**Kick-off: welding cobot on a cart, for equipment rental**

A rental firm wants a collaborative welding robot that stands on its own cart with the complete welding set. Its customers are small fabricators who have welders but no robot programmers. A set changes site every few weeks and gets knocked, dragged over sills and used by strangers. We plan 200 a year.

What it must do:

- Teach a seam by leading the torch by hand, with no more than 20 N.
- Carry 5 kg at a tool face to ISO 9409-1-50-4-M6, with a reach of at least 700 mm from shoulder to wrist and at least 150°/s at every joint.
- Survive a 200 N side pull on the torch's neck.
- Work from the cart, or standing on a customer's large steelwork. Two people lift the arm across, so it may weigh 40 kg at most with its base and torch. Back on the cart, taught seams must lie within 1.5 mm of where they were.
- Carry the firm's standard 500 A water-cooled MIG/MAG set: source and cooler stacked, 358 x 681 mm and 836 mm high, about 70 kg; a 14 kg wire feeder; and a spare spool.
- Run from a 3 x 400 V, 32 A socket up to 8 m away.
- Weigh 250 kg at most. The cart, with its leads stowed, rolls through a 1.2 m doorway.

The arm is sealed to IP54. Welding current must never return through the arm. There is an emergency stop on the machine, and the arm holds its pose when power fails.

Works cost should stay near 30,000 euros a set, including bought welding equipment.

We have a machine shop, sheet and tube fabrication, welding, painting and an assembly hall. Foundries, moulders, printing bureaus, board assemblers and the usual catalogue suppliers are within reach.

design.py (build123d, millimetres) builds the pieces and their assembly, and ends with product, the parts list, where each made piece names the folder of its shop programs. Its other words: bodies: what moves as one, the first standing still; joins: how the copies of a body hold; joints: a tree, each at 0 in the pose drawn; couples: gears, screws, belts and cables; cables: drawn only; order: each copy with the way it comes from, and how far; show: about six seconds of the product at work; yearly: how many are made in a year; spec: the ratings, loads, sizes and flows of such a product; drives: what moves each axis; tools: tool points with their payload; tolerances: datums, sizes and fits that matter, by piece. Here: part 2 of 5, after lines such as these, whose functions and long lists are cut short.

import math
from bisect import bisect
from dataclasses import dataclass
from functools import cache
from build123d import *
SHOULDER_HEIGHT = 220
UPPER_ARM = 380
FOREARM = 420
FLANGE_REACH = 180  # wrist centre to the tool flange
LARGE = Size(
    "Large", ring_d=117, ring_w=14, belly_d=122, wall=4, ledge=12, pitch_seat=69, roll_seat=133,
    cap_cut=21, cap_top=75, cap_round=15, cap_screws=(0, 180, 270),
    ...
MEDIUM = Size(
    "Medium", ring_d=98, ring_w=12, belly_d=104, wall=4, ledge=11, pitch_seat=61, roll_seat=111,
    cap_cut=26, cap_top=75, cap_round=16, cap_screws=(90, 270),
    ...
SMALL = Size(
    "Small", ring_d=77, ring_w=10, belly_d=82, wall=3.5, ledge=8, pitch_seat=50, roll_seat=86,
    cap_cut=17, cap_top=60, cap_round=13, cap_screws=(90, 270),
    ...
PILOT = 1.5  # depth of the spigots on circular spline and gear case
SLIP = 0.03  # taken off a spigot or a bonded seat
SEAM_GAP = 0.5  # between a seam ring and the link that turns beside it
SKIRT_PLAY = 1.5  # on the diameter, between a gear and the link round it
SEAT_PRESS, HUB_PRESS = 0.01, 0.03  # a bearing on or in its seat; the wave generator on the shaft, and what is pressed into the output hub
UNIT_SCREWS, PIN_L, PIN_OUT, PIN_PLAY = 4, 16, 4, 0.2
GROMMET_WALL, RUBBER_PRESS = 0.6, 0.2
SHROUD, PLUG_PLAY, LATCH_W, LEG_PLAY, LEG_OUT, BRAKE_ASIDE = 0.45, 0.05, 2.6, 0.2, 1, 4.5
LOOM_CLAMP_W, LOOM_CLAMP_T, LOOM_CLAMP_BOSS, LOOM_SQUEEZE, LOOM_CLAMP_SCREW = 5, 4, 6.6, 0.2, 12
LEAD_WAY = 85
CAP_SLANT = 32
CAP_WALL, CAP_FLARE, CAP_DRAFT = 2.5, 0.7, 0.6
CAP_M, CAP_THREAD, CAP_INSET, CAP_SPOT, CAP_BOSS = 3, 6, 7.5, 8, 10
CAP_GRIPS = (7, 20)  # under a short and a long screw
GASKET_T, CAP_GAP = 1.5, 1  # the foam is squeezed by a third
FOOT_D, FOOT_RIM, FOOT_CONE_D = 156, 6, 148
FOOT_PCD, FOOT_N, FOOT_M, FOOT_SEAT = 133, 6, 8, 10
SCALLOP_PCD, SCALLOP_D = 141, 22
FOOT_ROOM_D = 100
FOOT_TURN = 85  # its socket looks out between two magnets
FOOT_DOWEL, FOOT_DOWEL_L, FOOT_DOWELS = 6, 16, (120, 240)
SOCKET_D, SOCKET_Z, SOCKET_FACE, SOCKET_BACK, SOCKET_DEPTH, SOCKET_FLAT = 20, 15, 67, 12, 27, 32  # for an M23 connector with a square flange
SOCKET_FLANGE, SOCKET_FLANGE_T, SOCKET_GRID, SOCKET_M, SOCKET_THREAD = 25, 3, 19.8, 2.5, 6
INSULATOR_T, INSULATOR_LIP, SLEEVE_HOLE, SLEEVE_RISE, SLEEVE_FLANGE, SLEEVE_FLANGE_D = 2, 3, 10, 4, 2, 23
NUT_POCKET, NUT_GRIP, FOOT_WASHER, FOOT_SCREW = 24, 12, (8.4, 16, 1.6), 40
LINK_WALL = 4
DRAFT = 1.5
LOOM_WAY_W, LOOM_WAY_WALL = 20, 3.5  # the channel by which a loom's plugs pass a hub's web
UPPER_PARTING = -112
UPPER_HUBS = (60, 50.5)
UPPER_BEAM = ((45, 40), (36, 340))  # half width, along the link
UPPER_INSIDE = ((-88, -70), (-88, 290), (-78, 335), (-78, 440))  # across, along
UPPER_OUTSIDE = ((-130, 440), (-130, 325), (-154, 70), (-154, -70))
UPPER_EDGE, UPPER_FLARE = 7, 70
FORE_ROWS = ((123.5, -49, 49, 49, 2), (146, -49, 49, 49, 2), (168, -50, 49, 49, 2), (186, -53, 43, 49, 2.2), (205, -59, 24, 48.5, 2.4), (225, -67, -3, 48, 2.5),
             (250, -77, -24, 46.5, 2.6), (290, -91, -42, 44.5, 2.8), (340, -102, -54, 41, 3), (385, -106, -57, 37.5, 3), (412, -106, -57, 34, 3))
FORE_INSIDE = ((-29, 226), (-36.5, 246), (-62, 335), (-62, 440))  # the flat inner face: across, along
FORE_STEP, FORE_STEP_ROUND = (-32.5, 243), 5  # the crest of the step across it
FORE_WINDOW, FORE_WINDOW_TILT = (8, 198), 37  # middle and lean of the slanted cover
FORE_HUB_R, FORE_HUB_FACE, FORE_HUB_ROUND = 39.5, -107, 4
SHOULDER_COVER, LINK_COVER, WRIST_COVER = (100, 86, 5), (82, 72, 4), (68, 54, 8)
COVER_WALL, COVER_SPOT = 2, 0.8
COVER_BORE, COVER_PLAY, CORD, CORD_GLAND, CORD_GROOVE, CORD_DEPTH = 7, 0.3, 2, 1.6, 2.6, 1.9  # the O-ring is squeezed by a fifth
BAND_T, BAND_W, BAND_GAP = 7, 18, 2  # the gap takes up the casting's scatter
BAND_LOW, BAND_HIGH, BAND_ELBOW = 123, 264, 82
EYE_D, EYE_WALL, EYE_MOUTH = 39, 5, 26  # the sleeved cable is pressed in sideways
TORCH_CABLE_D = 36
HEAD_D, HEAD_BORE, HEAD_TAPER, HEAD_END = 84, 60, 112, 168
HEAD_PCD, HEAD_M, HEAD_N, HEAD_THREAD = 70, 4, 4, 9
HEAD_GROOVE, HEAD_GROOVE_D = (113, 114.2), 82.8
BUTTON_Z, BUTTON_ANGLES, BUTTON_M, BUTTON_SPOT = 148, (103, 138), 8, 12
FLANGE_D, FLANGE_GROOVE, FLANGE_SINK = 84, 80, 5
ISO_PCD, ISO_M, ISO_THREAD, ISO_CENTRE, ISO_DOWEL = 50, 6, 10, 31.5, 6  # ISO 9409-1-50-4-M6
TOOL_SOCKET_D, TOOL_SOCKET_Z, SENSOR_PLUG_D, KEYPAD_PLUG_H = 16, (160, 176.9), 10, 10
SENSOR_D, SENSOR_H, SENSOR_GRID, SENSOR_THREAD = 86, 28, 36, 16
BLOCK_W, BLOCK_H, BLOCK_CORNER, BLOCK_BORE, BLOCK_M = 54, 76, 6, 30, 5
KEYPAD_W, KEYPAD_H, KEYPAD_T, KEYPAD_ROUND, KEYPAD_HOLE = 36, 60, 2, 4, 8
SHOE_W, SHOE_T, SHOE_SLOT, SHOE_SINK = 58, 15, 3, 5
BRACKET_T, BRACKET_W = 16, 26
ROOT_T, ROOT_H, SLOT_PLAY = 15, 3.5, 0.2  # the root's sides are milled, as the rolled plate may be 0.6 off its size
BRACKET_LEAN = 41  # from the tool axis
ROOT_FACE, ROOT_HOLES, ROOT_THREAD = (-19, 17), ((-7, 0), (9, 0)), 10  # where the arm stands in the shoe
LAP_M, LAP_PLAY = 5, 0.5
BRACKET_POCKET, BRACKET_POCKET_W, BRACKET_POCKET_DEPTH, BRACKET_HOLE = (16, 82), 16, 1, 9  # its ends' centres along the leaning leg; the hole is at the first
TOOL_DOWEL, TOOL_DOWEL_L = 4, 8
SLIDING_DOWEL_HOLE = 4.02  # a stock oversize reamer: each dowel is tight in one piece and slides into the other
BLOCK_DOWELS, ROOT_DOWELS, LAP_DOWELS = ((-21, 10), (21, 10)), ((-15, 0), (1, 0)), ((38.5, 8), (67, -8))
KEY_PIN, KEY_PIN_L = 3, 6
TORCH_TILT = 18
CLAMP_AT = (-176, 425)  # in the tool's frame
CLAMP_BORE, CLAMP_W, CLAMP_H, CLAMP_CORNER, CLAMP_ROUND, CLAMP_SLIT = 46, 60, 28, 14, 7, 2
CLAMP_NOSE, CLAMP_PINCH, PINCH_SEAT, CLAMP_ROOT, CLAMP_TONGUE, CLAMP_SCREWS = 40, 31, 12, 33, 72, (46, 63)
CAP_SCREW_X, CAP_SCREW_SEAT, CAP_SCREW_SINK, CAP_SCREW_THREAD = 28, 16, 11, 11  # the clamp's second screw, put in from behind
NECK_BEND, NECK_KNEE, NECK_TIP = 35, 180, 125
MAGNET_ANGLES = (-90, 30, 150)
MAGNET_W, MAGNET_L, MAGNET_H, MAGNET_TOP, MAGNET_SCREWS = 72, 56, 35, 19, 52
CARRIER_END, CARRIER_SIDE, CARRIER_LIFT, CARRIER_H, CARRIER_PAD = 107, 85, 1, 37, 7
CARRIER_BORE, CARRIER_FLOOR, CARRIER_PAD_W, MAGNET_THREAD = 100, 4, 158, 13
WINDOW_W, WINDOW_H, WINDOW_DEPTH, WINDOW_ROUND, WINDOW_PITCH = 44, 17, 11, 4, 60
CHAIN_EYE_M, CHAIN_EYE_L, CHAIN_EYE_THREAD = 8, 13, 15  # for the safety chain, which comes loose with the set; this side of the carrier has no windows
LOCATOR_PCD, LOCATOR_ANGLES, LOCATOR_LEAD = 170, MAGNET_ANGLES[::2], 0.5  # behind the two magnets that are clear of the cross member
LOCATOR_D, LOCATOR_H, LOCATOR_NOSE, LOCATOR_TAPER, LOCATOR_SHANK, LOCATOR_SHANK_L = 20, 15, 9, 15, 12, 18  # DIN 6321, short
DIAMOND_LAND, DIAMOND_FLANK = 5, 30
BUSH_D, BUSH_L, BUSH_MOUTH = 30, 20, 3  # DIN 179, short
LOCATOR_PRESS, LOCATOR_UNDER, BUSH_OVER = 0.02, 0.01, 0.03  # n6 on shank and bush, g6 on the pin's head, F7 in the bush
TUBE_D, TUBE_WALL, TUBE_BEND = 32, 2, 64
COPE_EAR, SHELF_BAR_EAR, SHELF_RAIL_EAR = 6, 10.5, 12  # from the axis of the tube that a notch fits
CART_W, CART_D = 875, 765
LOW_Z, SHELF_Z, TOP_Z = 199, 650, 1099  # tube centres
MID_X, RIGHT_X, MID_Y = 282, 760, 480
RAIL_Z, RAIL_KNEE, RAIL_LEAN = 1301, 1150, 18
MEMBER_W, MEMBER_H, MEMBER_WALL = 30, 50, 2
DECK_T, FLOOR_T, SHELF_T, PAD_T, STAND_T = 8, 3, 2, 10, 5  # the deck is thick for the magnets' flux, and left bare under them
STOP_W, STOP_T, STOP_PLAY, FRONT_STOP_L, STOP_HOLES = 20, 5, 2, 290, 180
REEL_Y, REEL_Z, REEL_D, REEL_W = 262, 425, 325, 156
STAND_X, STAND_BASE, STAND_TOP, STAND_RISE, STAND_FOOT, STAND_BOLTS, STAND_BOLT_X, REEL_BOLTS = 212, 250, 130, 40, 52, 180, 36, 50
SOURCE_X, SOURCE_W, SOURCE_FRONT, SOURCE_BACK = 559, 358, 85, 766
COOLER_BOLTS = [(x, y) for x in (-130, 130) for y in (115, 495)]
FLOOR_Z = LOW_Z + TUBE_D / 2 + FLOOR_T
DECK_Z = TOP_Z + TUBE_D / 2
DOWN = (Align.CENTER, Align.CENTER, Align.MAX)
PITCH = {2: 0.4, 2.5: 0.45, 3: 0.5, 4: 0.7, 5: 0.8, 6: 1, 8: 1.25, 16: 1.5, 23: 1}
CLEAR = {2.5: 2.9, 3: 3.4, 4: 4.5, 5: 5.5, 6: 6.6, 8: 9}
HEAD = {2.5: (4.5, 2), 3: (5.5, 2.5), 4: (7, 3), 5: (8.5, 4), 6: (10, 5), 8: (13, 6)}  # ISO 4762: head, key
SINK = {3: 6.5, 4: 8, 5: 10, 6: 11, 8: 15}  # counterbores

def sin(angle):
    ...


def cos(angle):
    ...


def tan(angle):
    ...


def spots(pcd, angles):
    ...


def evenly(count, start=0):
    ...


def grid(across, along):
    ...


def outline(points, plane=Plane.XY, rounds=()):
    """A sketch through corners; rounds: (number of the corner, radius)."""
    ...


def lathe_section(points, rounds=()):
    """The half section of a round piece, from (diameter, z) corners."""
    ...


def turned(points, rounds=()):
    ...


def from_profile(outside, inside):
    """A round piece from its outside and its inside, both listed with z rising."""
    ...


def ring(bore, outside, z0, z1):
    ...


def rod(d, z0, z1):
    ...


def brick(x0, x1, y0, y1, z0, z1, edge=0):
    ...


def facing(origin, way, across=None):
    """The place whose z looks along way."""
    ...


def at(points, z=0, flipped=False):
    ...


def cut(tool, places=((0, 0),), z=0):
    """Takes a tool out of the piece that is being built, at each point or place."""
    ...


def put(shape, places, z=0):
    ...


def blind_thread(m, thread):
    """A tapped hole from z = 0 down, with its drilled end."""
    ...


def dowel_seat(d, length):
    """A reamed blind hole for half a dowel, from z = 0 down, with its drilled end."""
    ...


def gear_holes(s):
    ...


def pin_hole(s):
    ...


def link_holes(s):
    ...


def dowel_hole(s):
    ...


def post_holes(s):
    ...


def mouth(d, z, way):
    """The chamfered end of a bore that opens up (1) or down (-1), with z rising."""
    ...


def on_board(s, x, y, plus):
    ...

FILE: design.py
def brake_place(s):
    return Rot(0, 0, LEAD_WAY) * on_board(s, s.motor_r, -s.motor_plug.wide / 2 - BRAKE_ASIDE, 1)


@cache
def make_standoff(s, length):
    m = s.small_m
    with BuildPart() as post:
        with BuildSketch():
            RegularPolygon((m + 2.5) / 2, 6, major_radius=False, rotation=30)
        extrude(amount=length)
        add(rod(m, -6, 0))
        cut(rod(m, length - 8, length))
    return post.part


@cache
def make_grommet(s):
    """Guards the wires at each end of the cable tube, and is slit to go round them; z = 0 is that end."""
    bore, seat, flange = s.tube_bore - 2 * GROMMET_WALL, s.tube_bore + RUBBER_PRESS, s.tube_balls.bore - 0.4
    return turned([(bore, -5), (seat, -5), (seat, 0), (flange, 0), (flange, 1), (bore + 1, 1), (bore, 0.3)])


# ================================================================ module housings and caps
# A housing's pitch axis is y, with its output toward -y; its roll barrel points down.
ALONG_Y = facing((0, 0, 0), (0, 1, 0), (1, 0, 0))


def pitch_place(s):
    """Its board's sockets lie at the top, clear of the roll unit's."""
    return facing((0, -s.pitch_seat, 0), (0, -1, 0), (0, 0, -1))


def roll_place(s):
    return facing((0, 0, -s.roll_seat), (0, 0, -1), (0, -1, 0))


def cap_plane(s, lift=0):
    """The slanted seam; its z looks into the cap."""
    return Plane((0, s.cap_cut, 0), x_dir=(1, 0, 0), z_dir=(0, cos(CAP_SLANT), sin(CAP_SLANT))).offset(lift)


def cap_seats(s):
    """Where the cap's screws enter the housing, each looking along +y."""
    return [facing((x, round(s.cap_cut - z * tan(CAP_SLANT) - 3, 1), z), (0, 1, 0), (1, 0, 0)) for x, z in spots(s.belly_d - 2 * CAP_INSET, s.cap_screws)]


def cap_grip(seat):
    """How much of the cap lies under a screw's head."""
    return CAP_GRIPS[seat.position.Z > -1]


@cache
def bellied(start, middle, end, crown=0):
    """A body about the pitch axis, from three (radius, y) points of its arc; crown: the rounding of its far end."""
    with BuildPart() as body:
        with BuildSketch() as section:
            with BuildLine():
                ThreePointArc(start, middle, end)
                Polyline(end, (0, end[1]), (0, start[1]), start)
            make_face()
            if crown:
                fillet(section.vertices().sort_by_distance((*end, 0))[0], crown)
        revolve(axis=Axis.Y)
    return body.part


def barrel(s, inset=0):
    r = s.ring_d / 2 - inset
    return bellied((r, -s.pitch_seat), (s.belly_d / 2 - inset, 0), (r - 1, s.cap_top - inset))


def dome(s, inset=0):
    """The cap carries the barrel on, and flares a little toward its rim for draft."""
    belly = s.belly_d / 2 - inset
    return bellied((belly + CAP_FLARE, -25), (belly - 1.1, s.cap_top / 2), (s.ring_d / 2 - 1 - inset, s.cap_top - inset), s.cap_round - inset)


@cache
def housing_outside(s, stock=0):
    with BuildPart() as body:
        add(barrel(s))
        Cylinder(s.ring_d / 2, s.roll_seat, align=DOWN, rotation=(0, 0, 90))
        fillet([e for e in body.edges(Select.NEW) if e.geom_type == GeomType.BSPLINE], 7)
        split(bisect_by=cap_plane(s, stock), keep=Keep.BOTTOM)
    return body.part


@cache
def housing_room(s, stock=0):
    """What the core leaves: both barrels, behind a ledge at each end, less the bosses of the cap's screws."""
    inside, cored = s.ring_d - 2 * s.wall, s.case_d - 2 * stock
    with BuildPart() as room:
        add(barrel(s, s.wall))
        split(bisect_by=Plane.XZ.offset(s.pitch_seat - s.ledge), keep=Keep.BOTTOM)
        fillet(room.faces().sort_by(Axis.Y)[0].edges(), 2)
        with Locations(roll_place(s)):
            add(turned([(0, -s.ledge), (inside, -s.ledge), (inside, -s.roll_seat), (0, -s.roll_seat)], [(1, 3)]))
        put(rod(cored, 0, -s.ledge - 1), [pitch_place(s), roll_place(s)])
        for seat in cap_seats(s):
            way = math.degrees(math.atan2(-seat.position.Z, seat.position.X))
            with BuildSketch(Plane(seat).offset(-CAP_THREAD - 3.5)):
                with Locations(Rot(0, 0, way) * Pos(CAP_BOSS / 2, 0)):
                    SlotOverall(2 * CAP_BOSS, CAP_BOSS)
            extrude(amount=s.cap_top, mode=Mode.SUBTRACT)
    return room.part


def gear_thread(s):
    return s.gear_screw - s.head_seat + 2 * PITCH[s.gear_m]


def make_housing(s):
    with BuildPart() as casting:
        add(housing_outside(s))
        add(housing_room(s), mode=Mode.SUBTRACT)
        for place in (pitch_place(s), roll_place(s)):  # seats of the units
            cut(turned([(0, 0), (s.case_d + 1, 0), (s.case_d, -0.5), (0, -0.5)]), [place])
            cut(blind_thread(s.gear_m, gear_thread(s)), [place * Pos(p) for p in gear_holes(s)])
            cut(dowel_seat(s.unit_m, 2 * PIN_OUT), [place * Pos(p) for p in pin_hole(s)])
        cut(rod(CAP_SPOT, 0, 12), cap_seats(s))
        cut(blind_thread(CAP_M, CAP_THREAD), cap_seats(s))
    return casting.part


def drafted(d, start, end):
    """A pin or boss that widens from d by the mould's draft."""
    return turned([(0, start), (d, start), (d + 2 * abs(end - start) * tan(CAP_DRAFT), end), (0, end)])


def cap_counterbore(s, seat):
    return drafted(HEAD[CAP_M][0] + 0.5, cap_grip(seat), s.cap_top + 1 - seat.position.Y)


def make_cap(s):
    with BuildPart() as shell:
        add(dome(s))
        add(dome(s, CAP_WALL), mode=Mode.SUBTRACT)
        for seat in cap_seats(s):
            with BuildPart():
                put(drafted(CAP_BOSS + 1, 0, s.cap_top - seat.position.Y), [seat])
                add(dome(s, 1), mode=Mode.INTERSECT)
        split(bisect_by=cap_plane(s, CAP_GAP), keep=Keep.TOP)
        put(drafted(CAP_SPOT - 1, 0, CAP_GRIPS[0]), cap_seats(s))  # feet that stand in the housing's spot faces
        for seat in cap_seats(s):
            cut(drafted(CLEAR[CAP_M], cap_grip(seat), 0), [seat])
            cut(cap_counterbore(s, seat), [seat])
    return shell.part


def gasket_outline(s):
    """The cap's rim laid flat, with a notch at each foot."""
    with BuildPart() as slice_:
        add(barrel(s))
        add(barrel(s, s.wall + 3), mode=Mode.SUBTRACT)
        cut(rod(CAP_SPOT + 0.5, -10, 20), cap_seats(s))
    return cap_plane(s).to_local_coords(section(slice_.part, cap_plane(s), mode=Mode.PRIVATE).faces()[0])


def make_gasket(s):
    with BuildPart() as sheet:
        extrude(gasket_outline(s), GASKET_T, dir=(0, 0, 1))
    return sheet.part


def clamp_holes(s):
    """The two upper posts of the pitch unit's board, in the clamp's x and y."""
    return [(y, -x - s.clamp_z) for x, y in post_holes(s)[1:]]


def clamp_places(s):
    """Both halves are the same piece; each has its z = 0 in the wires' plane, and its y along the housing's z."""
    return [facing((0, s.clamp_y, s.clamp_z), (0, side, 0), (-side, 0, 0)) for side in (-1, 1)]


def make_loom_clamp(s):
    """Half of the bar that grips a module's three looms wire by wire, so that neither pull nor twist reaches a plug."""
    feed, onward = s.looms
    with BuildPart() as half:
        with BuildSketch():
            SlotCenterToCenter(2 * clamp_holes(s)[0][0], LOOM_CLAMP_W)
            with Locations(*clamp_holes(s)):
                Circle(LOOM_CLAMP_BOSS / 2)
                Circle(CLEAR[s.small_m] / 2, mode=Mode.SUBTRACT)
        extrude(amount=LOOM_CLAMP_T)
        for lane, wires in ((-s.lane, feed), (0, onward), (s.lane, feed)):
            for d, _, x in wires:
                cut(rod(d - LOOM_SQUEEZE, -10, 10), [Pos(lane + x, 0) * ALONG_Y])
    return half.part


# ================================================================ what every link has at a joint, in that unit's coordinates
def skirt_d(s):
    return s.gear_d + SKIRT_PLAY


def skirt_end(s):
    return s.ring_w + SEAM_GAP


def cable_hole(s):
    return s.link_pcd - SINK[s.link_m] - 5


def seat_profile(s):
    """Skirt, pilot of the output bearing, and cable hole."""
    return [(skirt_d(s) + 1, skirt_end(s)), (skirt_d(s), skirt_end(s) + 0.5), (skirt_d(s), s.out - PILOT), (s.out_d + 0.8, s.out - PILOT),
            (s.out_d, s.out - PILOT + 0.4), (s.out_d, s.out), (cable_hole(s), s.out), (cable_hole(s), s.out + s.web + 1)]


@cache
def output_seat(s, reach=0):
    """All that is cut out of a link to seat it; reach: how far the spot faces of the screws are cleared."""
    with BuildPart() as tool:
        revolve(lathe_section([(0, skirt_end(s)), *seat_profile(s), (0, s.out + s.web + 1)]), Axis.Z)
        put(rod(CLEAR[s.link_m], 0, s.web + 1), link_holes(s), s.out)
        put(rod(s.dowel_d, 0, s.web + 1), dowel_hole(s), s.out)
        if reach:
            put(rod(SINK[s.link_m], 0, reach), link_holes(s), s.out + s.web)
    return tool.part


def seat_room(s, stock):
    """The same seat as it is cast."""
    d, hole = skirt_d(s) - 2 * stock, cable_hole(s) - 2 * stock
    return turned([(0, skirt_end(s)), (d, skirt_end(s)), (d - 2, s.out - PILOT - stock), (hole, s.out - PILOT - stock), (hole, s.out + s.web + 3), (0, s.out + s.web + 3)], [(2, 3)])


def loom_way(s):
    """Cored into the web's rim on the beam's side, outside the bolt circle, and rounded over the skirt."""
    inner, outer, floor, top = s.out_d / 2 + LOOM_WAY_WALL, skirt_d(s) / 2 + LOOM_WAY_WALL, s.out - PILOT + LOOM_WAY_WALL, s.out + s.web + 2
    corners = [(inner - 3, top), (inner + 2, floor), (outer, floor), (outer, floor - 5), (outer + 5, floor - 5), (outer + 5, top)]
    with BuildPart() as channel:
        extrude(outline(corners, Plane.XZ, [(1, 3), (2, LOOM_WAY_WALL)]), LOOM_WAY_W / 2, both=True)
    return channel.part


def cover_seat(sizes, spot=0):
    """The bore under a cover, from its seat at z = 0 down."""
    outside, opening, _ = sizes
    top = [(0, 4), (outside + 1, 4), (outside + 1, 0)] if spot else [(0, 0)]
    return turned([*top, (opening + 1.2, 0), (opening, -0.6), (opening, -COVER_BORE), (0, -COVER_BORE)])


def cover(sizes):
    """A shallow dome on a spigot, whose O-ring seals the link and holds the cover in it."""
    outside, opening, crown = sizes
    r, spigot, groove = outside / 2, opening / 2 - COVER_PLAY, opening / 2 - CORD_GLAND
    near, far = CORD_GROOVE / 2 - CORD_DEPTH, -CORD_GROOVE / 2 - CORD_DEPTH
    with BuildPart() as lid:
        with BuildSketch(Plane.XZ) as half:
            with BuildLine():
                ThreePointArc((0, crown), (r / 2, crown - 0.25 * (crown - 2)), (r, 2))
                Polyline((r, 2), (r, 0), (spigot, 0), (spigot, near), (groove, near), (groove, far), (spigot, far), (spigot, far - 1), (spigot - 0.6, far - 1.6),
                         (groove - COVER_WALL, far - 1.6), (groove - COVER_WALL, 0.6), (0, crown - COVER_WALL), (0, crown))
            make_face()
            fillet(half.vertices().sort_by_distance((r, 2, 0))[0], 1.5)
        revolve(axis=Axis.Z)
        cut(brick(-3, 3, 2.5 - r, -r - 1, 0, 0.8))  # for the blade that lifts it
    return lid.part


def make_cover_ring(sizes):
    """O-ring, as it lies stretched in its groove."""
    with BuildPart() as cord:
        Torus(sizes[1] / 2 - CORD_GLAND / 2, CORD / 2)
    return cord.part


def make_shoulder_cover():
    return cover(SHOULDER_COVER)


def make_link_cover():
    return cover(LINK_COVER)


def make_wrist_cover():
    return cover(WRIST_COVER)


# ================================================================ foot
FOOT_SEAT_PLACE = facing((0, 0, SHOULDER_HEIGHT - LARGE.roll_seat), (0, 0, -1), (1, 0, 0))
FOOT_HOLES = spots(FOOT_PCD, evenly(FOOT_N, 30))
SCALLOPS = spots(SCALLOP_PCD, evenly(FOOT_N, 30))
FOOT_DOWEL_HOLES = spots(FOOT_PCD, FOOT_DOWELS)
SOCKET_PLACE = facing((SOCKET_FACE, 0, SOCKET_Z), (1, 0, 0), (0, 1, 0))
SOCKET_HOLES = grid(SOCKET_GRID, SOCKET_GRID)


def foot_profile():
    seat = FOOT_SEAT_PLACE.position.Z
    top, web = seat - skirt_end(LARGE), seat - LARGE.out - LARGE.web
    outside = [(FOOT_D - 1, 0), (FOOT_D, 0.5), (FOOT_D, FOOT_RIM - 1), (FOOT_D - 2, FOOT_RIM), (FOOT_CONE_D, FOOT_RIM + 1), (LARGE.ring_d + 3, top - 8), (LARGE.ring_d, top)]
    inside = [(FOOT_ROOM_D + 1, 0), (FOOT_ROOM_D, 0.5), (FOOT_ROOM_D, web), (cable_hole(LARGE), web), *[(d, seat - z) for d, z in seat_profile(LARGE)[-2::-1]]]
    return outside, inside


def make_foot():
    with BuildPart() as foot:
        add(from_profile(*foot_profile()))
        cut(output_seat(LARGE), [FOOT_SEAT_PLACE])
        cut(rod(SCALLOP_D, FOOT_SEAT, 80), SCALLOPS)
        cut(rod(CLEAR[FOOT_M], 0, FOOT_SEAT), FOOT_HOLES)
        cut(rod(SLEEVE_HOLE, 0, SLEEVE_RISE + 0.5), FOOT_HOLES)
        cut(dowel_seat(FOOT_DOWEL, FOOT_DOWEL_L), [Pos(p) * Rot(180, 0, 0) for p in FOOT_DOWEL_HOLES])
        cut(brick(SOCKET_FACE, FOOT_D, -SOCKET_FLAT / 2, SOCKET_FLAT / 2, 0, FOOT_D))  # the supply socket
        cut(rod(SOCKET_D, -SOCKET_DEPTH, 0), [SOCKET_PLACE])
        cut(blind_thread(SOCKET_M, SOCKET_THREAD), [SOCKET_PLACE * place for place in at(SOCKET_HOLES)])
    return foot.part


# ================================================================ upper arm: z runs along it, y along its two axes
UPPER_SEATS = ((LARGE, facing((0, -LARGE.pitch_seat, 0), (0, -1, 0), (0, 0, 1))), (MEDIUM, facing((0, -MEDIUM.pitch_seat, UPPER_ARM), (0, -1, 0), (0, 0, -1))))
UPPER_COVERS = ((SHOULDER_COVER, facing((0, UPPER_OUTSIDE[-1][0], 0), (0, -1, 0), (0, 0, 1))), (LINK_COVER, facing((0, UPPER_OUTSIDE[0][0], UPPER_ARM), (0, -1, 0), (0, 0, -1))))


def upper_plan(inset):
    """Two hubs and a tapering beam that flares into them."""
    (w0, z0), (w1, z1) = UPPER_BEAM
    with BuildSketch(Plane.XZ.offset(-UPPER_PARTING)) as plan:
        for z, r in zip((0, UPPER_ARM), UPPER_HUBS):
            with Locations((0, z)):
                Circle(r - inset)
        slope = (w1 - w0) / (z1 - z0)
        ends = [(w0 - inset + slope * (z - z0), z) for z in (0, UPPER_ARM)]
        Polygon(*ends, *[(-x, z) for x, z in ends[::-1]], align=None)
        fillet([v for v in plan.vertices() if 10 < v.Y < UPPER_ARM - 10], UPPER_FLARE + inset)
    return plan.sketch


@cache
def upper_body(inset=0):
    with BuildPart() as body:
        extrude(upper_plan(inset), 46, both=True, taper=DRAFT)
        side = [(y - inset, z) for y, z in UPPER_INSIDE] + [(y + inset, z) for y, z in UPPER_OUTSIDE]
        extrude(outline(side, Plane.YZ, [(1, 60), (2, 20), (5, 100), (6, 100)]), 70, both=True, mode=Mode.INTERSECT)
        fillet([e for e in body.edges() if abs(e.center().Y - UPPER_PARTING) > 1 and body_edge_is_sharp(body.part, e)], UPPER_EDGE - inset)
    return body.part


def body_edge_is_sharp(body, edge):
    point = edge.position_at(0.5)
    sides = [f for f in body.faces() if any(edge.is_same(e) for e in f.edges())]
    return len(sides) == 2 and sides[0].normal_at(point).get_angle(sides[1].normal_at(point)) > 30


@cache
def upper_outside():
    with BuildPart() as body:
        add(upper_body())
        for s, place in UPPER_SEATS:  # collars that meet the seam rings
            put(turned([(0, skirt_end(s)), (s.ring_d, skirt_end(s)), (s.ring_d + 0.7, skirt_end(s) + 13), (0, skirt_end(s) + 13)]), [place])
    return body.part


@cache
def upper_room(stock):
    with BuildPart() as room:
        add(upper_body(LINK_WALL))
        for s, place in UPPER_SEATS:  # skirt and web of each hub
            top = s.out + s.web + 0.5
            cut(turned([(0, 0), (skirt_d(s) + 9, 0), (skirt_d(s) + 7, top), (0, top)]), [place])
            put(seat_room(s, stock), [place])
        s, place = UPPER_SEATS[1]  # at the shoulder the way over the web is wide enough as it is
        put(loom_way(s), [place])
    return room.part


def make_upper_arm():
    with BuildPart() as casting:
        add(upper_outside())
        add(upper_room(1.5), mode=Mode.SUBTRACT)
        for s, place in UPPER_SEATS:
            cut(output_seat(s, 2), [place])
        for sizes, place in UPPER_COVERS:
            cut(cover_seat(sizes), [place])
    return casting.part


# ================================================================ forearm: z runs along it, y along the wrist's pitch axis
FORE_SEATS = ((MEDIUM, facing((0, 0, MEDIUM.roll_seat), (0, 0, 1), (0, -1, 0))), (SMALL, facing((0, -SMALL.pitch_seat, FOREARM), (0, -1, 0), (0, 0, -1))))
FORE_WINDOW_PLACE = facing((0, *FORE_WINDOW), (0, sin(FORE_WINDOW_TILT), cos(FORE_WINDOW_TILT)), (1, 0, 0))
FORE_COVERS = ((LINK_COVER, FORE_WINDOW_PLACE * Pos(0, 0, -COVER_SPOT)), (WRIST_COVER, facing((0, FORE_HUB_FACE, FOREARM), (0, -1, 0), (0, 0, -1))))
FORE_REACH = 60  # the root's screws go in through the slanted window


def blend(rows, z):
    """A row between the given ones, on a curve that never overshoots them."""
    k = min(max(bisect([r[0] for r in rows], z) - 1, 0), len(rows) - 2)
    rate = lambda j, i: (rows[j + 1][i] - rows[j][i]) / (rows[j + 1][0] - rows[j][0])

    def slope(j, i):
        p, q = rate(max(j - 1, 0), i), rate(min(j, len(rows) - 2), i)
        return 2 * p * q / (p + q) if p * q > 0 else 0

    h = rows[k + 1][0] - rows[k][0]
    t = (z - rows[k][0]) / h
    return [(1 + 2 * t) * (1 - t) ** 2 * rows[k][i] + t * (1 - t) ** 2 * h * slope(k, i) + t * t * (3 - 2 * t) * rows[k + 1][i] + t * t * (t - 1) * h * slope(k + 1, i) for i in range(1, 5)]


def fore_section(z, inset):
    y0, y1, half, full = blend(FORE_ROWS, z)
    ahead, behind = blend(FORE_ROWS, z + 4), blend(FORE_ROWS, z - 4)
    y0, y1 = (y + way * inset * math.hypot(1, (a - b) / 8) for y, way, a, b in zip((y0, y1), (1, -1), ahead, behind))
    reach = lambda a: (abs(cos(a)) ** full + abs(sin(a)) ** full) ** (-1 / full)
    points = [((half - inset) * reach(a) * cos(a), (y0 + y1) / 2 + (y1 - y0) / 2 * reach(a) * sin(a), z) for a in evenly(24, 270)]
    return Face(Wire(Edge.make_spline(points, periodic=True, parameters=list(range(25)))))


def fore_side(inset):
    """What is taken off the inner side: the slanted window and the flat face that follows it. The core runs smoothly under the step."""
    y, z = FORE_WINDOW
    window = [(y + 60 * cos(FORE_WINDOW_TILT), z - 60 * sin(FORE_WINDOW_TILT)), (FORE_INSIDE[0][0], z + (y - FORE_INSIDE[0][0]) * tan(FORE_WINDOW_TILT))]
    line, rounds = (window + [*FORE_INSIDE[1:]], (12, 200, 200)) if inset else (window + [FORE_STEP, *FORE_INSIDE[1:]], (12, FORE_STEP_ROUND, FORE_STEP_ROUND, 200))
    with BuildSketch(Plane.YZ) as side:
        add(outline([*line, (90, line[-1][1]), (90, line[0][1])], rounds=enumerate(rounds, 1)))
        if inset:
            offset(amount=inset, kind=Kind.INTERSECTION)
    return side.sketch


@cache
def fore_body(inset=0):
    first, last = (FORE_ROWS[0][0], FORE_ROWS[-1][0]) if not inset else (FORE_ROWS[1][0], FORE_ROWS[-1][0] - 6)
    with BuildPart() as body:
        loft([fore_section(first + (last - first) * k / 19, inset) for k in range(20)])
        extrude(fore_side(inset), 60, both=True, taper=-DRAFT, mode=Mode.SUBTRACT)
    return body.part


@cache
def fore_outside():
    s, place = FORE_SEATS[1]
    face = -FORE_HUB_FACE - s.pitch_seat
    with BuildPart() as body:
        add(fore_body())
        put(turned([(0, skirt_end(s)), (s.ring_d, skirt_end(s)), (2 * FORE_HUB_R, skirt_end(s) + 8), (2 * FORE_HUB_R, face), (0, face)], [(3, FORE_HUB_ROUND)]), [place])
    return body.part


@cache
def fore_room(stock):
    (root, root_place), (wrist, wrist_place) = FORE_SEATS
    with BuildPart() as room:
        add(fore_body(LINK_WALL))
        put(turned([(0, wrist.out), (2 * (FORE_HUB_R - LINK_WALL), wrist.out), (2 * (FORE_HUB_R - LINK_WALL), -FORE_HUB_FACE - wrist.pitch_seat - 3.5), (0, -FORE_HUB_FACE - wrist.pitch_seat - 3.5)]), [wrist_place])
        cut(rod(2 * root.ring_d, 0, root.out + root.web + 0.5), [root_place])  # webs
        web = wrist.out + wrist.web + 0.5
        cut(turned([(0, 0), (skirt_d(wrist) + 8, 0), (skirt_d(wrist) + 8, wrist.out + 0.5), (skirt_d(wrist) - 8, web), (0, web)]), [wrist_place])
        for s, place in FORE_SEATS:
            put(seat_room(s, stock), [place])
        put(loom_way(wrist), [wrist_place])
    return room.part


def make_forearm():
    with BuildPart() as casting:
        add(fore_outside())
        add(fore_room(1.5), mode=Mode.SUBTRACT)
        for (s, place), reach in zip(FORE_SEATS, (FORE_REACH, 2)):
            cut(output_seat(s, reach), [place])
        for (sizes, place), spot in zip(FORE_COVERS, (1, 0)):
            cut(cover_seat(sizes, spot), [place])
    return casting.part


# ================================================================ cable bands: two halves drawn together round a link; the rear one has the eye
def band_layout(z):
    """On the upper arm at z: middle across, half thickness, half width."""
    (w0, z0), (w1, z1) = UPPER_BEAM
    (y1, top), (y0, low) = UPPER_OUTSIDE[1:3]
    outer, inner = y0 + (y1 - y0) * (z - low) / (top - low), UPPER_INSIDE[0][0]
    return (outer + inner) / 2, (inner - outer) / 2 + 0.5, w0 + (w1 - w0) * (z - z0) / (z1 - z0)


def band_shape(z):
    return (0, MEDIUM.ring_d / 2, MEDIUM.ring_d / 2) if z == BAND_ELBOW else band_layout(z)


def band_eye(z):
    middle, _, wide = band_shape(z)
    return -wide - BAND_T - EYE_D / 2 + 2, middle, z

def band_screws(z):
    middle, thick, _ = band_shape(z)
    return [facing((4, middle + side * (thick + BAND_T / 2), z), (1, 0, 0), (0, 1, 0)) for side in (-1, 1)]


def make_band(z, side):
    middle, thick, wide = band_shape(z)
    with BuildPart() as half:
        with BuildSketch(Plane.XY.offset(z)):
            with Locations((0, middle)):
                if z == BAND_ELBOW:
                    Circle(wide + BAND_T)
                else:
                    RectangleRounded(2 * (wide + BAND_T - 2), 2 * (thick + BAND_T), 12)
            if side < 0:
                with Locations(band_eye(z)[:2]):
                    Circle(EYE_D / 2 + EYE_WALL)
                    Circle(EYE_D / 2, mode=Mode.SUBTRACT)
        extrude(amount=BAND_W / 2, both=True)
        chamfer(half.faces().filter_by(Plane.XY).edges(), 0.8)
        add(rod(2 * wide, 0, 2 * z) if z == BAND_ELBOW else upper_body(), mode=Mode.SUBTRACT)
        split(bisect_by=Plane.YZ.offset(side * BAND_GAP / 2), keep=Keep.TOP if side > 0 else Keep.BOTTOM)
        if side > 0:
            cut(rod(3.2, -5, 0), band_screws(z))
            for place, way in zip(band_screws(z), (-1, 1)):
                cut(brick(-2.9 * way, 6 * way, -3.2, 3.2, 0, 60), [place])
        else:
            cut(rod(2.3, -15, 0), band_screws(z))
            cut(rod(EYE_MOUTH, -BAND_W, BAND_W), [Pos(band_eye(z)) * Pos(0, -EYE_D / 2)])
    return half.part


# ================================================================ wrist head and torch mount: z is the J6 axis, from the wrist centre
HEAD_SEAT_PLACE = Pos(0, 0, SMALL.roll_seat)
HEAD_HOLES = spots(HEAD_PCD, evenly(HEAD_N, 45))
HEAD_DOWEL_HOLE = spots(HEAD_PCD, [0])
ISO_HOLES = spots(ISO_PCD, evenly(4))
ISO_DOWEL_HOLE = spots(ISO_PCD, [45])
BLOCK_HOLES = grid(SENSOR_GRID, SENSOR_GRID)
BUTTON_PLACES = [facing((x, y, BUTTON_Z), (x, y, 0), (0, 0, 1)) for x, y in spots(HEAD_D - 3, BUTTON_ANGLES)]
BLOCK_Z = FLANGE_REACH + SENSOR_H
SHOE_Z = BLOCK_Z + BLOCK_H
BRACKET_Z = SHOE_Z + SHOE_T - SHOE_SLOT
BRACKET_ROOT_TOP = BRACKET_Z + 14
KEYPAD_PLACE = facing((0, BLOCK_W / 2 - KEYPAD_T, BLOCK_Z + BLOCK_H / 2), (0, 1, 0), (1, 0, 0))
CLAMP_PLACE = Pos(CLAMP_AT[0], 0, CLAMP_AT[1]) * Rot(0, TORCH_TILT, 0)


def head_profile():
    s, seat = SMALL, SMALL.roll_seat
    web = seat + s.out + s.web
    outside = [(s.ring_d, seat + skirt_end(s)), (s.ring_d, seat + skirt_end(s) + 3), (HEAD_D, HEAD_TAPER), (HEAD_D, HEAD_END - 1), (HEAD_D - 2, HEAD_END)]
    inside = [*[(d, seat + z) for d, z in seat_profile(s)[:-1]], (cable_hole(s), web), (HEAD_BORE, web), (HEAD_BORE, HEAD_END - 0.5), (HEAD_BORE + 1, HEAD_END)]
    return outside, inside


def make_wrist_head():
    with BuildPart() as head:
        add(from_profile(*head_profile()))
        cut(output_seat(SMALL), [HEAD_SEAT_PLACE])
        cut(ring(HEAD_GROOVE_D, HEAD_D + 1, *HEAD_GROOVE))
        cut(blind_thread(HEAD_M, HEAD_THREAD), HEAD_HOLES, HEAD_END)
        cut(dowel_seat(TOOL_DOWEL, TOOL_DOWEL_L), HEAD_DOWEL_HOLE, HEAD_END)
        cut(rod(BUTTON_SPOT, 0, 5), BUTTON_PLACES)
        cut(rod(BUTTON_M, -12, 0), BUTTON_PLACES)
    return head.part


def flange_profile():
    spigot = HEAD_BORE - SLIP
    outside = [(spigot - 1, HEAD_END - 3), (spigot, HEAD_END - 2.5), (spigot, HEAD_END), (FLANGE_GROOVE, HEAD_END), (FLANGE_GROOVE, HEAD_END + 5),
               (FLANGE_D, HEAD_END + 7), (FLANGE_D, FLANGE_REACH - 0.5), (FLANGE_D - 1, FLANGE_REACH)]
    inside = [*mouth(TOOL_SOCKET_D, HEAD_END - 3, -1), *mouth(TOOL_SOCKET_D, FLANGE_REACH - 6, 1), (ISO_CENTRE, FLANGE_REACH - 6), (ISO_CENTRE, FLANGE_REACH - 0.5), (ISO_CENTRE + 1, FLANGE_REACH)]
    return outside, inside


def make_tool_flange():
    with BuildPart() as flange:
        add(from_profile(*flange_profile()))
        cut(rod(CLEAR[HEAD_M], HEAD_END, FLANGE_REACH), HEAD_HOLES)
        cut(rod(SINK[HEAD_M], -FLANGE_SINK, 0), HEAD_HOLES, FLANGE_REACH)
        cut(blind_thread(ISO_M, ISO_THREAD), ISO_HOLES, FLANGE_REACH)
        cut(rod(ISO_DOWEL, HEAD_END - 3, FLANGE_REACH), ISO_DOWEL_HOLE)
        cut(rod(SLIDING_DOWEL_HOLE, HEAD_END, FLANGE_REACH), HEAD_DOWEL_HOLE)
    return flange.part


def make_tool_socket():
    """The tool lead and both buttons' leads plug into its back; the sensor's own plug enters it as the sensor is set on its dowel, and the sensor's spigot shuts its collar in."""
    (back, top), seat, shoulder, bottom = TOOL_SOCKET_Z, TOOL_SOCKET_D + HUB_PRESS, FLANGE_REACH - 6, FLANGE_REACH - 9.5
    with BuildPart() as socket:
        add(turned([(0, back), (TOOL_SOCKET_D - 0.5, back), (seat, back + 1), (seat, shoulder), (TOOL_SOCKET_D + 4, shoulder), (TOOL_SOCKET_D + 4, top), *mouth(SENSOR_PLUG_D, top, 1)[::-1],
                    (SENSOR_PLUG_D, bottom), (0, bottom)]))
        add(brick(SENSOR_PLUG_D / 2 - 1, SENSOR_PLUG_D / 2 + 1, -0.75, 0.75, bottom, top))  # key
    return socket.part


def make_teach_button():
    with BuildPart() as button:
        revolve(lathe_section([(0, -18), (6, -18), (6, -11), (BUTTON_M, -11), (BUTTON_M, 0), (11, 0), (11, 2), (8, 2), (8, 1.2), (7, 1.2), (7, 3), (0, 3.4)]), Axis.Z)
    return button.part


def make_force_sensor():
    with BuildPart() as sensor:
        revolve(lathe_section([(0, -3), (ISO_CENTRE - 1, -3), (ISO_CENTRE - SLIP, -2.5), (ISO_CENTRE - SLIP, 0), (SENSOR_D - 2, 0), (SENSOR_D, 1), (SENSOR_D, SENSOR_H - 3), (SENSOR_D - 6, SENSOR_H),
                               (BLOCK_BORE - SLIP, SENSOR_H), (BLOCK_BORE - SLIP, SENSOR_H + 1.5), (BLOCK_BORE - 1, SENSOR_H + 2), (0, SENSOR_H + 2)]), Axis.Z)
        cut(rod(CLEAR[ISO_M], 0, SENSOR_H), ISO_HOLES)
        cut(rod(SINK[ISO_M], 8, SENSOR_H), ISO_HOLES)
        cut(rod(ISO_DOWEL + 0.05, 0, 7), ISO_DOWEL_HOLE)
        cut(rod(BLOCK_M, -SENSOR_THREAD, 0), BLOCK_HOLES, SENSOR_H)
        cut(rod(TOOL_DOWEL + SLIP, -TOOL_DOWEL_L / 2 - 0.5, 0), BLOCK_DOWELS[:1], SENSOR_H)
        add(rod(SENSOR_PLUG_D - 0.1, -9, -3))  # its plug, and the keypad's socket
        cut(brick(SENSOR_PLUG_D / 2 - 1.1, SENSOR_PLUG_D, -0.85, 0.85, -9, -3))
        cut(brick(-2.5, 2.5, -1.5, 1.5, SENSOR_H - 2, SENSOR_H + 2))
    return sensor.part


def make_keypad_plug():
    """It passes the hole behind the keypad, and its lead is long enough to be plugged in before the block is set down."""
    with BuildPart() as plug:
        add(rod(KEYPAD_HOLE - 1, 0, KEYPAD_PLUG_H))
        add(brick(-2.45, 2.45, -1.45, 1.45, -4, 0))
    return plug.part


def octagon(length, width, corner):
    x, y = length / 2, width / 2
    return [(x, y - corner), (x - corner, y), (corner - x, y), (-x, y - corner), (-x, corner - y), (corner - x, -y), (x - corner, -y), (x, corner - y)]


def make_keypad_block():
    with BuildPart() as block:
        extrude(outline(octagon(BLOCK_W, BLOCK_W, BLOCK_CORNER), Plane.XY.offset(BLOCK_Z)), BLOCK_H)
        cut(rod(BLOCK_BORE, BLOCK_Z, SHOE_Z))
        cut(rod(CLEAR[BLOCK_M], BLOCK_Z, SHOE_Z), BLOCK_HOLES)
        cut(dowel_seat(TOOL_DOWEL, TOOL_DOWEL_L), at(BLOCK_DOWELS[:1], BLOCK_Z, True) + at(BLOCK_DOWELS, SHOE_Z))
        with BuildSketch(Plane(KEYPAD_PLACE)):
            RectangleRounded(KEYPAD_W, KEYPAD_H, KEYPAD_ROUND)
        extrude(amount=KEYPAD_T, mode=Mode.SUBTRACT)
        cut(rod(KEYPAD_HOLE, -13, 0), [KEYPAD_PLACE])
    return block.part


def key_grid():
    with BuildSketch() as keys:
        with GridLocations(10.5, 11, 3, 5):
            RectangleRounded(5, 7, 1.5)
    return keys.sketch


def make_key_mat():
    with BuildPart() as mat:
        with BuildSketch():
            RectangleRounded(KEYPAD_W - 0.4, KEYPAD_H - 0.4, KEYPAD_ROUND)
        extrude(amount=KEYPAD_T / 2)
        extrude(key_grid(), KEYPAD_T + 0.8)
    return mat.part


def make_key_fascia():
    with BuildPart() as fascia:
        with BuildSketch(Plane.XY.offset(KEYPAD_T / 2)):
            RectangleRounded(KEYPAD_W - 0.4, KEYPAD_H - 0.4, KEYPAD_ROUND)
            add(key_grid(), mode=Mode.SUBTRACT)
        extrude(amount=KEYPAD_T / 2)
    return fascia.part


def make_bracket_shoe():
    with BuildPart() as shoe:
        extrude(outline(octagon(SHOE_W, SHOE_W, BLOCK_CORNER), Plane.XY.offset(SHOE_Z)), SHOE_T)
        cut(brick(-SHOE_W, SHOE_W, -(ROOT_T + SLOT_PLAY) / 2, (ROOT_T + SLOT_PLAY) / 2, BRACKET_Z, BRACKET_Z + 10))
        cut(rod(CLEAR[BLOCK_M], 0, SHOE_T), BLOCK_HOLES, SHOE_Z)
        cut(rod(SINK[BLOCK_M], SHOE_T - SHOE_SINK, SHOE_T), BLOCK_HOLES, SHOE_Z)
        cut(rod(CLEAR[6], 0, SHOE_T), ROOT_HOLES, SHOE_Z)
        cut(rod(SLIDING_DOWEL_HOLE, 0, SHOE_T), ROOT_DOWELS, SHOE_Z)
        cut(dowel_seat(SLIDING_DOWEL_HOLE, TOOL_DOWEL_L), at(BLOCK_DOWELS, SHOE_Z, True))
    return shoe.part


def on_clamp(x, z):
    """A point of the clamp's middle plane, in the tool's x and z."""
    p = (CLAMP_PLACE * Pos(x, 0, z)).position
    return p.X, p.Z


def bracket_corners():
    """From the shoe, out at a lean, and round the knee to the clamp."""
    def knee(x, z, side):
        cx, cz = on_clamp(0, side * BRACKET_W / 2)
        run = ((cx - x) * sin(TORCH_TILT) + (cz - z) * cos(TORCH_TILT)) / cos(BRACKET_LEAN + TORCH_TILT)
        return x - run * sin(BRACKET_LEAN), z + run * cos(BRACKET_LEAN)

    (left, right), top = ROOT_FACE, BRACKET_ROOT_TOP
    back = top + ((right - left) - BRACKET_W / cos(BRACKET_LEAN)) / -tan(BRACKET_LEAN)
    return [(left, BRACKET_Z), (right, BRACKET_Z), (right, back), knee(right, back, 1), on_clamp(CLAMP_ROOT + LAP_PLAY, BRACKET_W / 2), on_clamp(CLAMP_ROOT + LAP_PLAY, -BRACKET_W / 2), knee(left, top, -1), (left, top)]


BRACKET_ROUNDS = ((2, 8), (3, 16), (6, 8), (7, 8))
LAP_PLACES = [CLAMP_PLACE * facing((x, 0, 0), (0, 1, 0), (1, 0, 0)) for x in CLAMP_SCREWS]
LAP_DOWEL_PLACES = [facing((x, 0, z), (0, 1, 0), (1, 0, 0)) for x, z in LAP_DOWELS]  # in the clamp's frame
ROOT_PLACES = [facing((x, y, BRACKET_Z), (0, 0, -1), (1, 0, 0)) for x, y in ROOT_HOLES]
LEG_PLACE = facing((ROOT_FACE[0] + BRACKET_W / 2 * cos(BRACKET_LEAN), BRACKET_T / 2, BRACKET_ROOT_TOP + BRACKET_W / 2 * sin(BRACKET_LEAN)), (0, 1, 0), (-sin(BRACKET_LEAN), 0, cos(BRACKET_LEAN)))


def make_bracket_arm():
    with BuildPart() as arm:
        extrude(outline(bracket_corners(), Plane.XZ, BRACKET_ROUNDS), BRACKET_T / 2, both=True)
        cut(brick(0, CLAMP_TONGUE + LAP_PLAY, 0, BRACKET_T, -BRACKET_W, BRACKET_W), [CLAMP_PLACE])  # half lap for the clamp
        for side in (-1, 1):
            cut(brick(-SHOE_W, SHOE_W, side * ROOT_T / 2, side * BRACKET_T, BRACKET_Z, BRACKET_Z + ROOT_H))
        cut(rod(LAP_M, -BRACKET_T, 0), LAP_PLACES)
        cut(dowel_seat(TOOL_DOWEL, TOOL_DOWEL_L), [CLAMP_PLACE * place for place in LAP_DOWEL_PLACES])
        cut(blind_thread(6, ROOT_THREAD), ROOT_PLACES)
        cut(dowel_seat(TOOL_DOWEL, TOOL_DOWEL_L), at(ROOT_DOWELS, BRACKET_Z, True))
        with BuildSketch(Plane(LEG_PLACE)):
            SlotCenterPoint((sum(BRACKET_POCKET) / 2, 0), (BRACKET_POCKET[0], 0), BRACKET_POCKET_W)
        extrude(amount=-BRACKET_POCKET_DEPTH, mode=Mode.SUBTRACT)
        cut(rod(BRACKET_HOLE, -BRACKET_T, 0), [LEG_PLACE * Pos(BRACKET_POCKET[0], 0)])
    return arm.part


def clamp_half(side):
    w, c, t, split = CLAMP_W / 2, CLAMP_CORNER, BRACKET_T / 2, 0 if side > 0 else CLAMP_SLIT
    root = [(CLAMP_TONGUE, 0), (CLAMP_TONGUE, t), (CLAMP_ROOT, t)] if side > 0 else [(CLAMP_ROOT, split)]
    corners = [*root, (CLAMP_ROOT, w - c), (CLAMP_ROOT - c, w), (c - CLAMP_NOSE, w), (-CLAMP_NOSE, w - c), (-CLAMP_NOSE, split)]
    with BuildSketch() as half:
        add(outline([(x, side * y) for x, y in corners[::side]], rounds=[(2, CLAMP_ROUND)] * (side > 0)))
        Circle(CLAMP_BORE / 2, mode=Mode.SUBTRACT)
    return half.sketch


PINCH_PLACE = facing((-CLAMP_PINCH, PINCH_SEAT, 0), (0, 1, 0), (1, 0, 0))
CAP_SCREW_PLACE = facing((CAP_SCREW_X, -CAP_SCREW_SEAT, 0), (0, -1, 0), (1, 0, 0))
KEY_PLACE = facing((0, CLAMP_BORE / 2, 0), (0, -1, 0), (1, 0, 0))


def make_torch_clamp():
    with BuildPart() as clamp:
        extrude(clamp_half(1), CLAMP_H / 2, both=True)
        cut(rod(SINK[6], 0, 20), [PINCH_PLACE])
        cut(rod(CLEAR[6], -PINCH_SEAT, 0), [PINCH_PLACE])
        cut(blind_thread(LAP_M, CAP_SCREW_THREAD), [CAP_SCREW_PLACE * Pos(0, 0, -CAP_SCREW_SEAT)])
        cut(dowel_seat(KEY_PIN, KEY_PIN_L + 1), [KEY_PLACE * Pos(0, 0, 0.5)])
        cut(rod(CLEAR[LAP_M], 0, BRACKET_T), [facing((x, 0, 0), (0, 1, 0)) for x in CLAMP_SCREWS])
        cut(dowel_seat(SLIDING_DOWEL_HOLE, TOOL_DOWEL_L), [place * Rot(180, 0, 0) for place in LAP_DOWEL_PLACES])
    return clamp.part


def make_clamp_cap():
    with BuildPart() as cap:
        extrude(clamp_half(-1), CLAMP_H / 2, both=True)
        cut(rod(6, -CLAMP_W, -PINCH_SEAT), [PINCH_PLACE])
        cut(rod(CAP_SCREW_SINK, 0, 20), [CAP_SCREW_PLACE])
        cut(rod(CLEAR[LAP_M], -CAP_SCREW_SEAT, 0), [CAP_SCREW_PLACE])
    return cap.part


# the torch: z runs toward its tip, from the middle of the clamp
NOZZLE_PLACE = Pos(0, 0, NECK_KNEE) * Rot(0, NECK_BEND, 0)


def make_torch_body():
    with BuildPart() as body:
        revolve(lathe_section([(0, -118), (CLAMP_BORE, -118), (CLAMP_BORE, CLAMP_H / 2), (53, CLAMP_H / 2), (54, 30), (50, 52), (38, 55), (37, 76), (0, 76)]), Axis.Z)
        with Locations((0, 0, 40)):
            with PolarLocations(27.5, 8):
                Box(4, 5, 26, mode=Mode.SUBTRACT)
        cut(rod(KEY_PIN + SLIP, -1, KEY_PIN_L / 2 + 0.5), [KEY_PLACE])  # keys the neck's bend to the clamp
        cut(ring(4.4, 5.4, -1, 1), [KEY_PLACE * Pos(0, -23)])  # the sunk screw of its shell
        cut(brick(-2.2, 2.2, -0.4, 0.4, -1, 0.8), [KEY_PLACE * Pos(0, -23)])
    return body.part


def make_torch_collar():
    return turned([(0, -149), (43, -149), (CLAMP_BORE - 0.2, -147), (CLAMP_BORE - 0.2, -118), (0, -118)])


def make_torch_spring():
    with BuildPart() as spring:
        for k in range(9):
            with Locations(Pos(0, 0, -155 - 13.8 * k) * Rot(0, -6, 0)):
                Torus(20.8, 2)
        add(brick(-2, 2, -22, -20, -272, -149))
        add(ring(TORCH_CABLE_D + 2, 43, -284, -270))
    return spring.part


def make_torch_neck():
    with BuildPart() as neck:
        with BuildLine():
            FilletPolyline((0, 0, 110), (0, 0, NECK_KNEE), (NOZZLE_PLACE * Pos(0, 0, 46)).position, radius=90)
        with BuildSketch(Plane.XY.offset(110)):
            Circle(10)
        sweep()
        revolve(lathe_section([(0, 76), (31, 76), (31, 94), (29, 95), (29, 114), (22, 118), (0, 118)]), Axis.Z)
    return neck.part


def make_torch_nozzle():
    return turned([(0, 46), (26, 46), (29, 49), (29, 56), (28, 57), (28, 92), (22, NECK_TIP), (18, NECK_TIP), (22, 92), (22, 70), (0, 70)])


def make_contact_tip():
    return turned([(0, 70), (14, 70), (14, 90), (8, 94), (8, 116), (5, 122), (1.2, 122), (1.2, NECK_TIP + 8), (0, NECK_TIP + 8)])


# ================================================================ magnetic base: z from the deck
MAGNET_PLACES = [Rot(0, 0, a) * Pos(CARRIER_END, 0, 0) for a in MAGNET_ANGLES]
MAGNET_SCREW_Z = 22
CARRIER_TOP = CARRIER_LIFT + CARRIER_H
NUT_SEAT = CARRIER_TOP + CARRIER_PAD - NUT_GRIP
CARRIER_HOLES = spots(FOOT_PCD, evenly(FOOT_N, 30 + FOOT_TURN))
CARRIER_DOWELS = spots(FOOT_PCD, [angle + FOOT_TURN for angle in FOOT_DOWELS])
PAD_CORNERS = spots(CARRIER_PAD_W / cos(30), evenly(6))
*WINDOW_PLACES, CHAIN_EYE_PLACE = [Rot(0, 0, a + 60) * facing((CARRIER_SIDE, 0, CARRIER_LIFT + CARRIER_H / 2), (1, 0, 0), (0, 1, 0)) for a in MAGNET_ANGLES]
LOCATORS = spots(LOCATOR_PCD, LOCATOR_ANGLES)
DIAMOND_TURN = sum(LOCATOR_ANGLES) / 2 + 90  # its lands lie across the line between the two pins


def magnet_screws(x):
    return [facing((x, side * MAGNET_SCREWS / 2, MAGNET_SCREW_Z), (1, 0, 0), (0, 1, 0)) for side in (-1, 1)]


def carrier_corners():
    half = (CARRIER_SIDE - CARRIER_END * cos(60)) / sin(60)
    return [(CARRIER_END * cos(a) - side * half * sin(a), CARRIER_END * sin(a) + side * half * cos(a)) for a in MAGNET_ANGLES for side in (-1, 1)]


def press_seat(d, depth):
    """An H7 hole with a lead-in, from z = 0 down."""
    return turned([(0, 0), (d + 2 * LOCATOR_LEAD, 0), (d, -LOCATOR_LEAD), (d, -depth), (0, -depth)])


def make_magnet_carrier():
    top = CARRIER_TOP + CARRIER_PAD
    with BuildPart() as carrier:
        extrude(outline(carrier_corners(), Plane.XY.offset(CARRIER_LIFT)), CARRIER_H)
        extrude(outline(PAD_CORNERS, Plane.XY.offset(CARRIER_TOP)), CARRIER_PAD)
        cut(rod(CARRIER_BORE, CARRIER_LIFT + CARRIER_FLOOR, top))
        cut(dowel_seat(FOOT_DOWEL, FOOT_DOWEL_L), CARRIER_DOWELS, top)
        cut(rod(SLEEVE_HOLE, NUT_SEAT, top), CARRIER_HOLES)
        cut(rod(NUT_POCKET, CARRIER_LIFT, NUT_SEAT), CARRIER_HOLES)
        cut(press_seat(BUSH_D, BUSH_L), at(LOCATORS, CARRIER_LIFT, True))
        for place in WINDOW_PLACES:
            with BuildSketch(Plane(place)):
                with GridLocations(WINDOW_PITCH, 0, 2, 1):
                    RectangleRounded(WINDOW_W, WINDOW_H, WINDOW_ROUND)
            extrude(amount=-WINDOW_DEPTH, mode=Mode.SUBTRACT)
        cut(blind_thread(6, MAGNET_THREAD), [place * screw for place in MAGNET_PLACES for screw in magnet_screws(0)])
        cut(blind_thread(CHAIN_EYE_M, CHAIN_EYE_THREAD), [CHAIN_EYE_PLACE])
    return carrier.part


def make_insulating_plate():
    """It stands out beyond foot and pad, so that no chip lies on both, and shuts the foot against dust."""
    with BuildPart() as plate:
        extrude(outline(spots((CARRIER_PAD_W + 2 * INSULATOR_LIP) / cos(30), evenly(6))), INSULATOR_T)
        cut(rod(SLEEVE_HOLE + 0.4, 0, INSULATOR_T), CARRIER_HOLES)
        cut(rod(FOOT_DOWEL + 0.4, 0, INSULATOR_T), CARRIER_DOWELS)
    return plate.part


def make_insulating_sleeve():
    """Its flange covers the floor of the carrier's pocket, at z = 0; its stem passes the plate and ends inside the foot."""
    bore, stem, end = FOOT_M + 0.2, SLEEVE_HOLE - 0.2, NUT_GRIP + INSULATOR_T + SLEEVE_RISE
    return from_profile([(SLEEVE_FLANGE_D, -SLEEVE_FLANGE), (SLEEVE_FLANGE_D, 0), (stem, 0), (stem, end - 0.3), (stem - 0.6, end)], [(bore, -SLEEVE_FLANGE), (bore, end)])


def make_foot_washer():
    """ISO 7089, M8, 300 HV."""
    bore, outside, thick = FOOT_WASHER
    return ring(bore, outside, 0, thick)


def make_round_locating_pin():
    """DIN 6321 form B; its shoulder is at z = 0."""
    head, shank = LOCATOR_D - LOCATOR_UNDER, LOCATOR_SHANK + LOCATOR_PRESS
    with BuildPart() as pin:
        revolve(lathe_section([(0, -LOCATOR_SHANK_L), (shank - 2 * LOCATOR_LEAD, -LOCATOR_SHANK_L), (shank, LOCATOR_LEAD - LOCATOR_SHANK_L), (shank, 0), (head, 0),
                               (head, LOCATOR_H - LOCATOR_NOSE), (head - 2 * LOCATOR_NOSE * tan(LOCATOR_TAPER), LOCATOR_H), (0, LOCATOR_H)]), Axis.Z)
    return pin.part


def make_diamond_locating_pin():
    """DIN 6321 form C: it bears along y only."""
    tip = math.sqrt(LOCATOR_D**2 - DIAMOND_LAND**2) / 2 + DIAMOND_LAND / 2 / tan(DIAMOND_FLANK)
    waist = tip * tan(DIAMOND_FLANK)
    with BuildPart() as pin:
        add(make_round_locating_pin())
        extrude(outline([(waist, 0), (0, tip), (-waist, 0), (0, -tip)]), LOCATOR_SHANK_L, both=True, mode=Mode.INTERSECT)
    return pin.part


def make_locating_bush():
    """DIN 179 form A; its rounded mouth is at z = 0."""
    bore, outside = LOCATOR_D + BUSH_OVER, BUSH_D + LOCATOR_PRESS
    with BuildPart() as bush:
        revolve(lathe_section([(bore, 0), (outside, 0), (outside, BUSH_L - LOCATOR_LEAD), (outside - 2 * LOCATOR_LEAD, BUSH_L), (bore, BUSH_L)], [(0, BUSH_MOUTH)]), Axis.Z)
    return bush.part


def make_chain_eye():
    """DIN 580, M8; its collar seats at z = 0, and its ring lies level, as the chain leaves along the deck or the work."""
    with BuildPart() as eye:
        add(turned([(0, -CHAIN_EYE_L), (0.8 * CHAIN_EYE_M, -CHAIN_EYE_L), (CHAIN_EYE_M, 0.8 - CHAIN_EYE_L), (CHAIN_EYE_M, 0), (20, 0), (20, 6), (0, 6)]))
        with Locations(facing((0, 0, 18.5), (0, 1, 0))):
            Torus(14, 4)
    return eye.part


def make_magnet_body():
    with BuildPart() as body:
        add(brick(0, MAGNET_L, -MAGNET_W / 2, MAGNET_W / 2, 0, MAGNET_H))
        chamfer(body.edges().filter_by(Axis.Z), 1.5)
        cut(rod(20, -1, MAGNET_L + 1), [facing((0, 0, -5), (1, 0, 0))])  # between the pole shoes
        for side in (-1, 1):
            for x in (12, 34):
                cut(brick(x, x + 12, side * (MAGNET_W / 2 - 2), side * MAGNET_W, 5, MAGNET_H - 5))
        cut(rod(CLEAR[6], 0, MAGNET_L), magnet_screws(0))
        cut(rod(SINK[6], -7, 0), magnet_screws(MAGNET_L))
    return body.part


def make_magnet_top():
    return brick(2, MAGNET_L - 1, 2 - MAGNET_W / 2, MAGNET_W / 2 - 2, MAGNET_H, MAGNET_H + MAGNET_TOP, 1.5)


def make_magnet_knob():
    with BuildPart() as knob:
        revolve(lathe_section([(0, 0), (17, 0), (17, 10), (21, 11), (21, 22), (16, 24), (20, 30), (44, 32), (44, 40), (38, 43), (0, 44)]), Axis.Z)
        with Locations((0, 0, 38)):
            with PolarLocations(26, 4):
                Cylinder(12, 24, mode=Mode.SUBTRACT)
    return knob.part


# ================================================================ cart: a MAG-welded frame of S235 tube and sheet
TUBE_R = TUBE_D / 2
HOOP_H = TOP_Z - LOW_Z
HOOP_PATH = ((COPE_EAR, 0, 0), (CART_W, 0, 0), (CART_W, 0, HOOP_H), (COPE_EAR, 0, HOOP_H))
RAIL_PATH = ((0, 0, LOW_Z - TUBE_R), (0, 0, RAIL_KNEE), (0, -RAIL_LEAN, RAIL_Z), (0, MID_Y, RAIL_Z), (0, CART_D, RAIL_KNEE), (0, CART_D, LOW_Z - TUBE_R))
MEMBER_L = CART_D - TUBE_D
INNER_POST_L = DECK_Z - DECK_T - MEMBER_H - FLOOR_Z
SHEET_LEFT, SHEET_RIGHT = -MEMBER_W / 2, RIGHT_X + MEMBER_W / 2
STAND_HOLES = [(STAND_X + STAND_BOLT_X, REEL_Y + side * STAND_BOLTS / 2) for side in (-1, 1)]
FRONT_STOP_AT = (SOURCE_X, SOURCE_FRONT - STOP_W / 2 - STOP_PLAY)
FRONT_STOP_HOLES = [(FRONT_STOP_AT[0] + side * STOP_HOLES / 2, FRONT_STOP_AT[1]) for side in (-1, 1)]
COOLER_HOLES = [(SOURCE_X + x, SOURCE_FRONT + y) for x, y in COOLER_BOLTS]
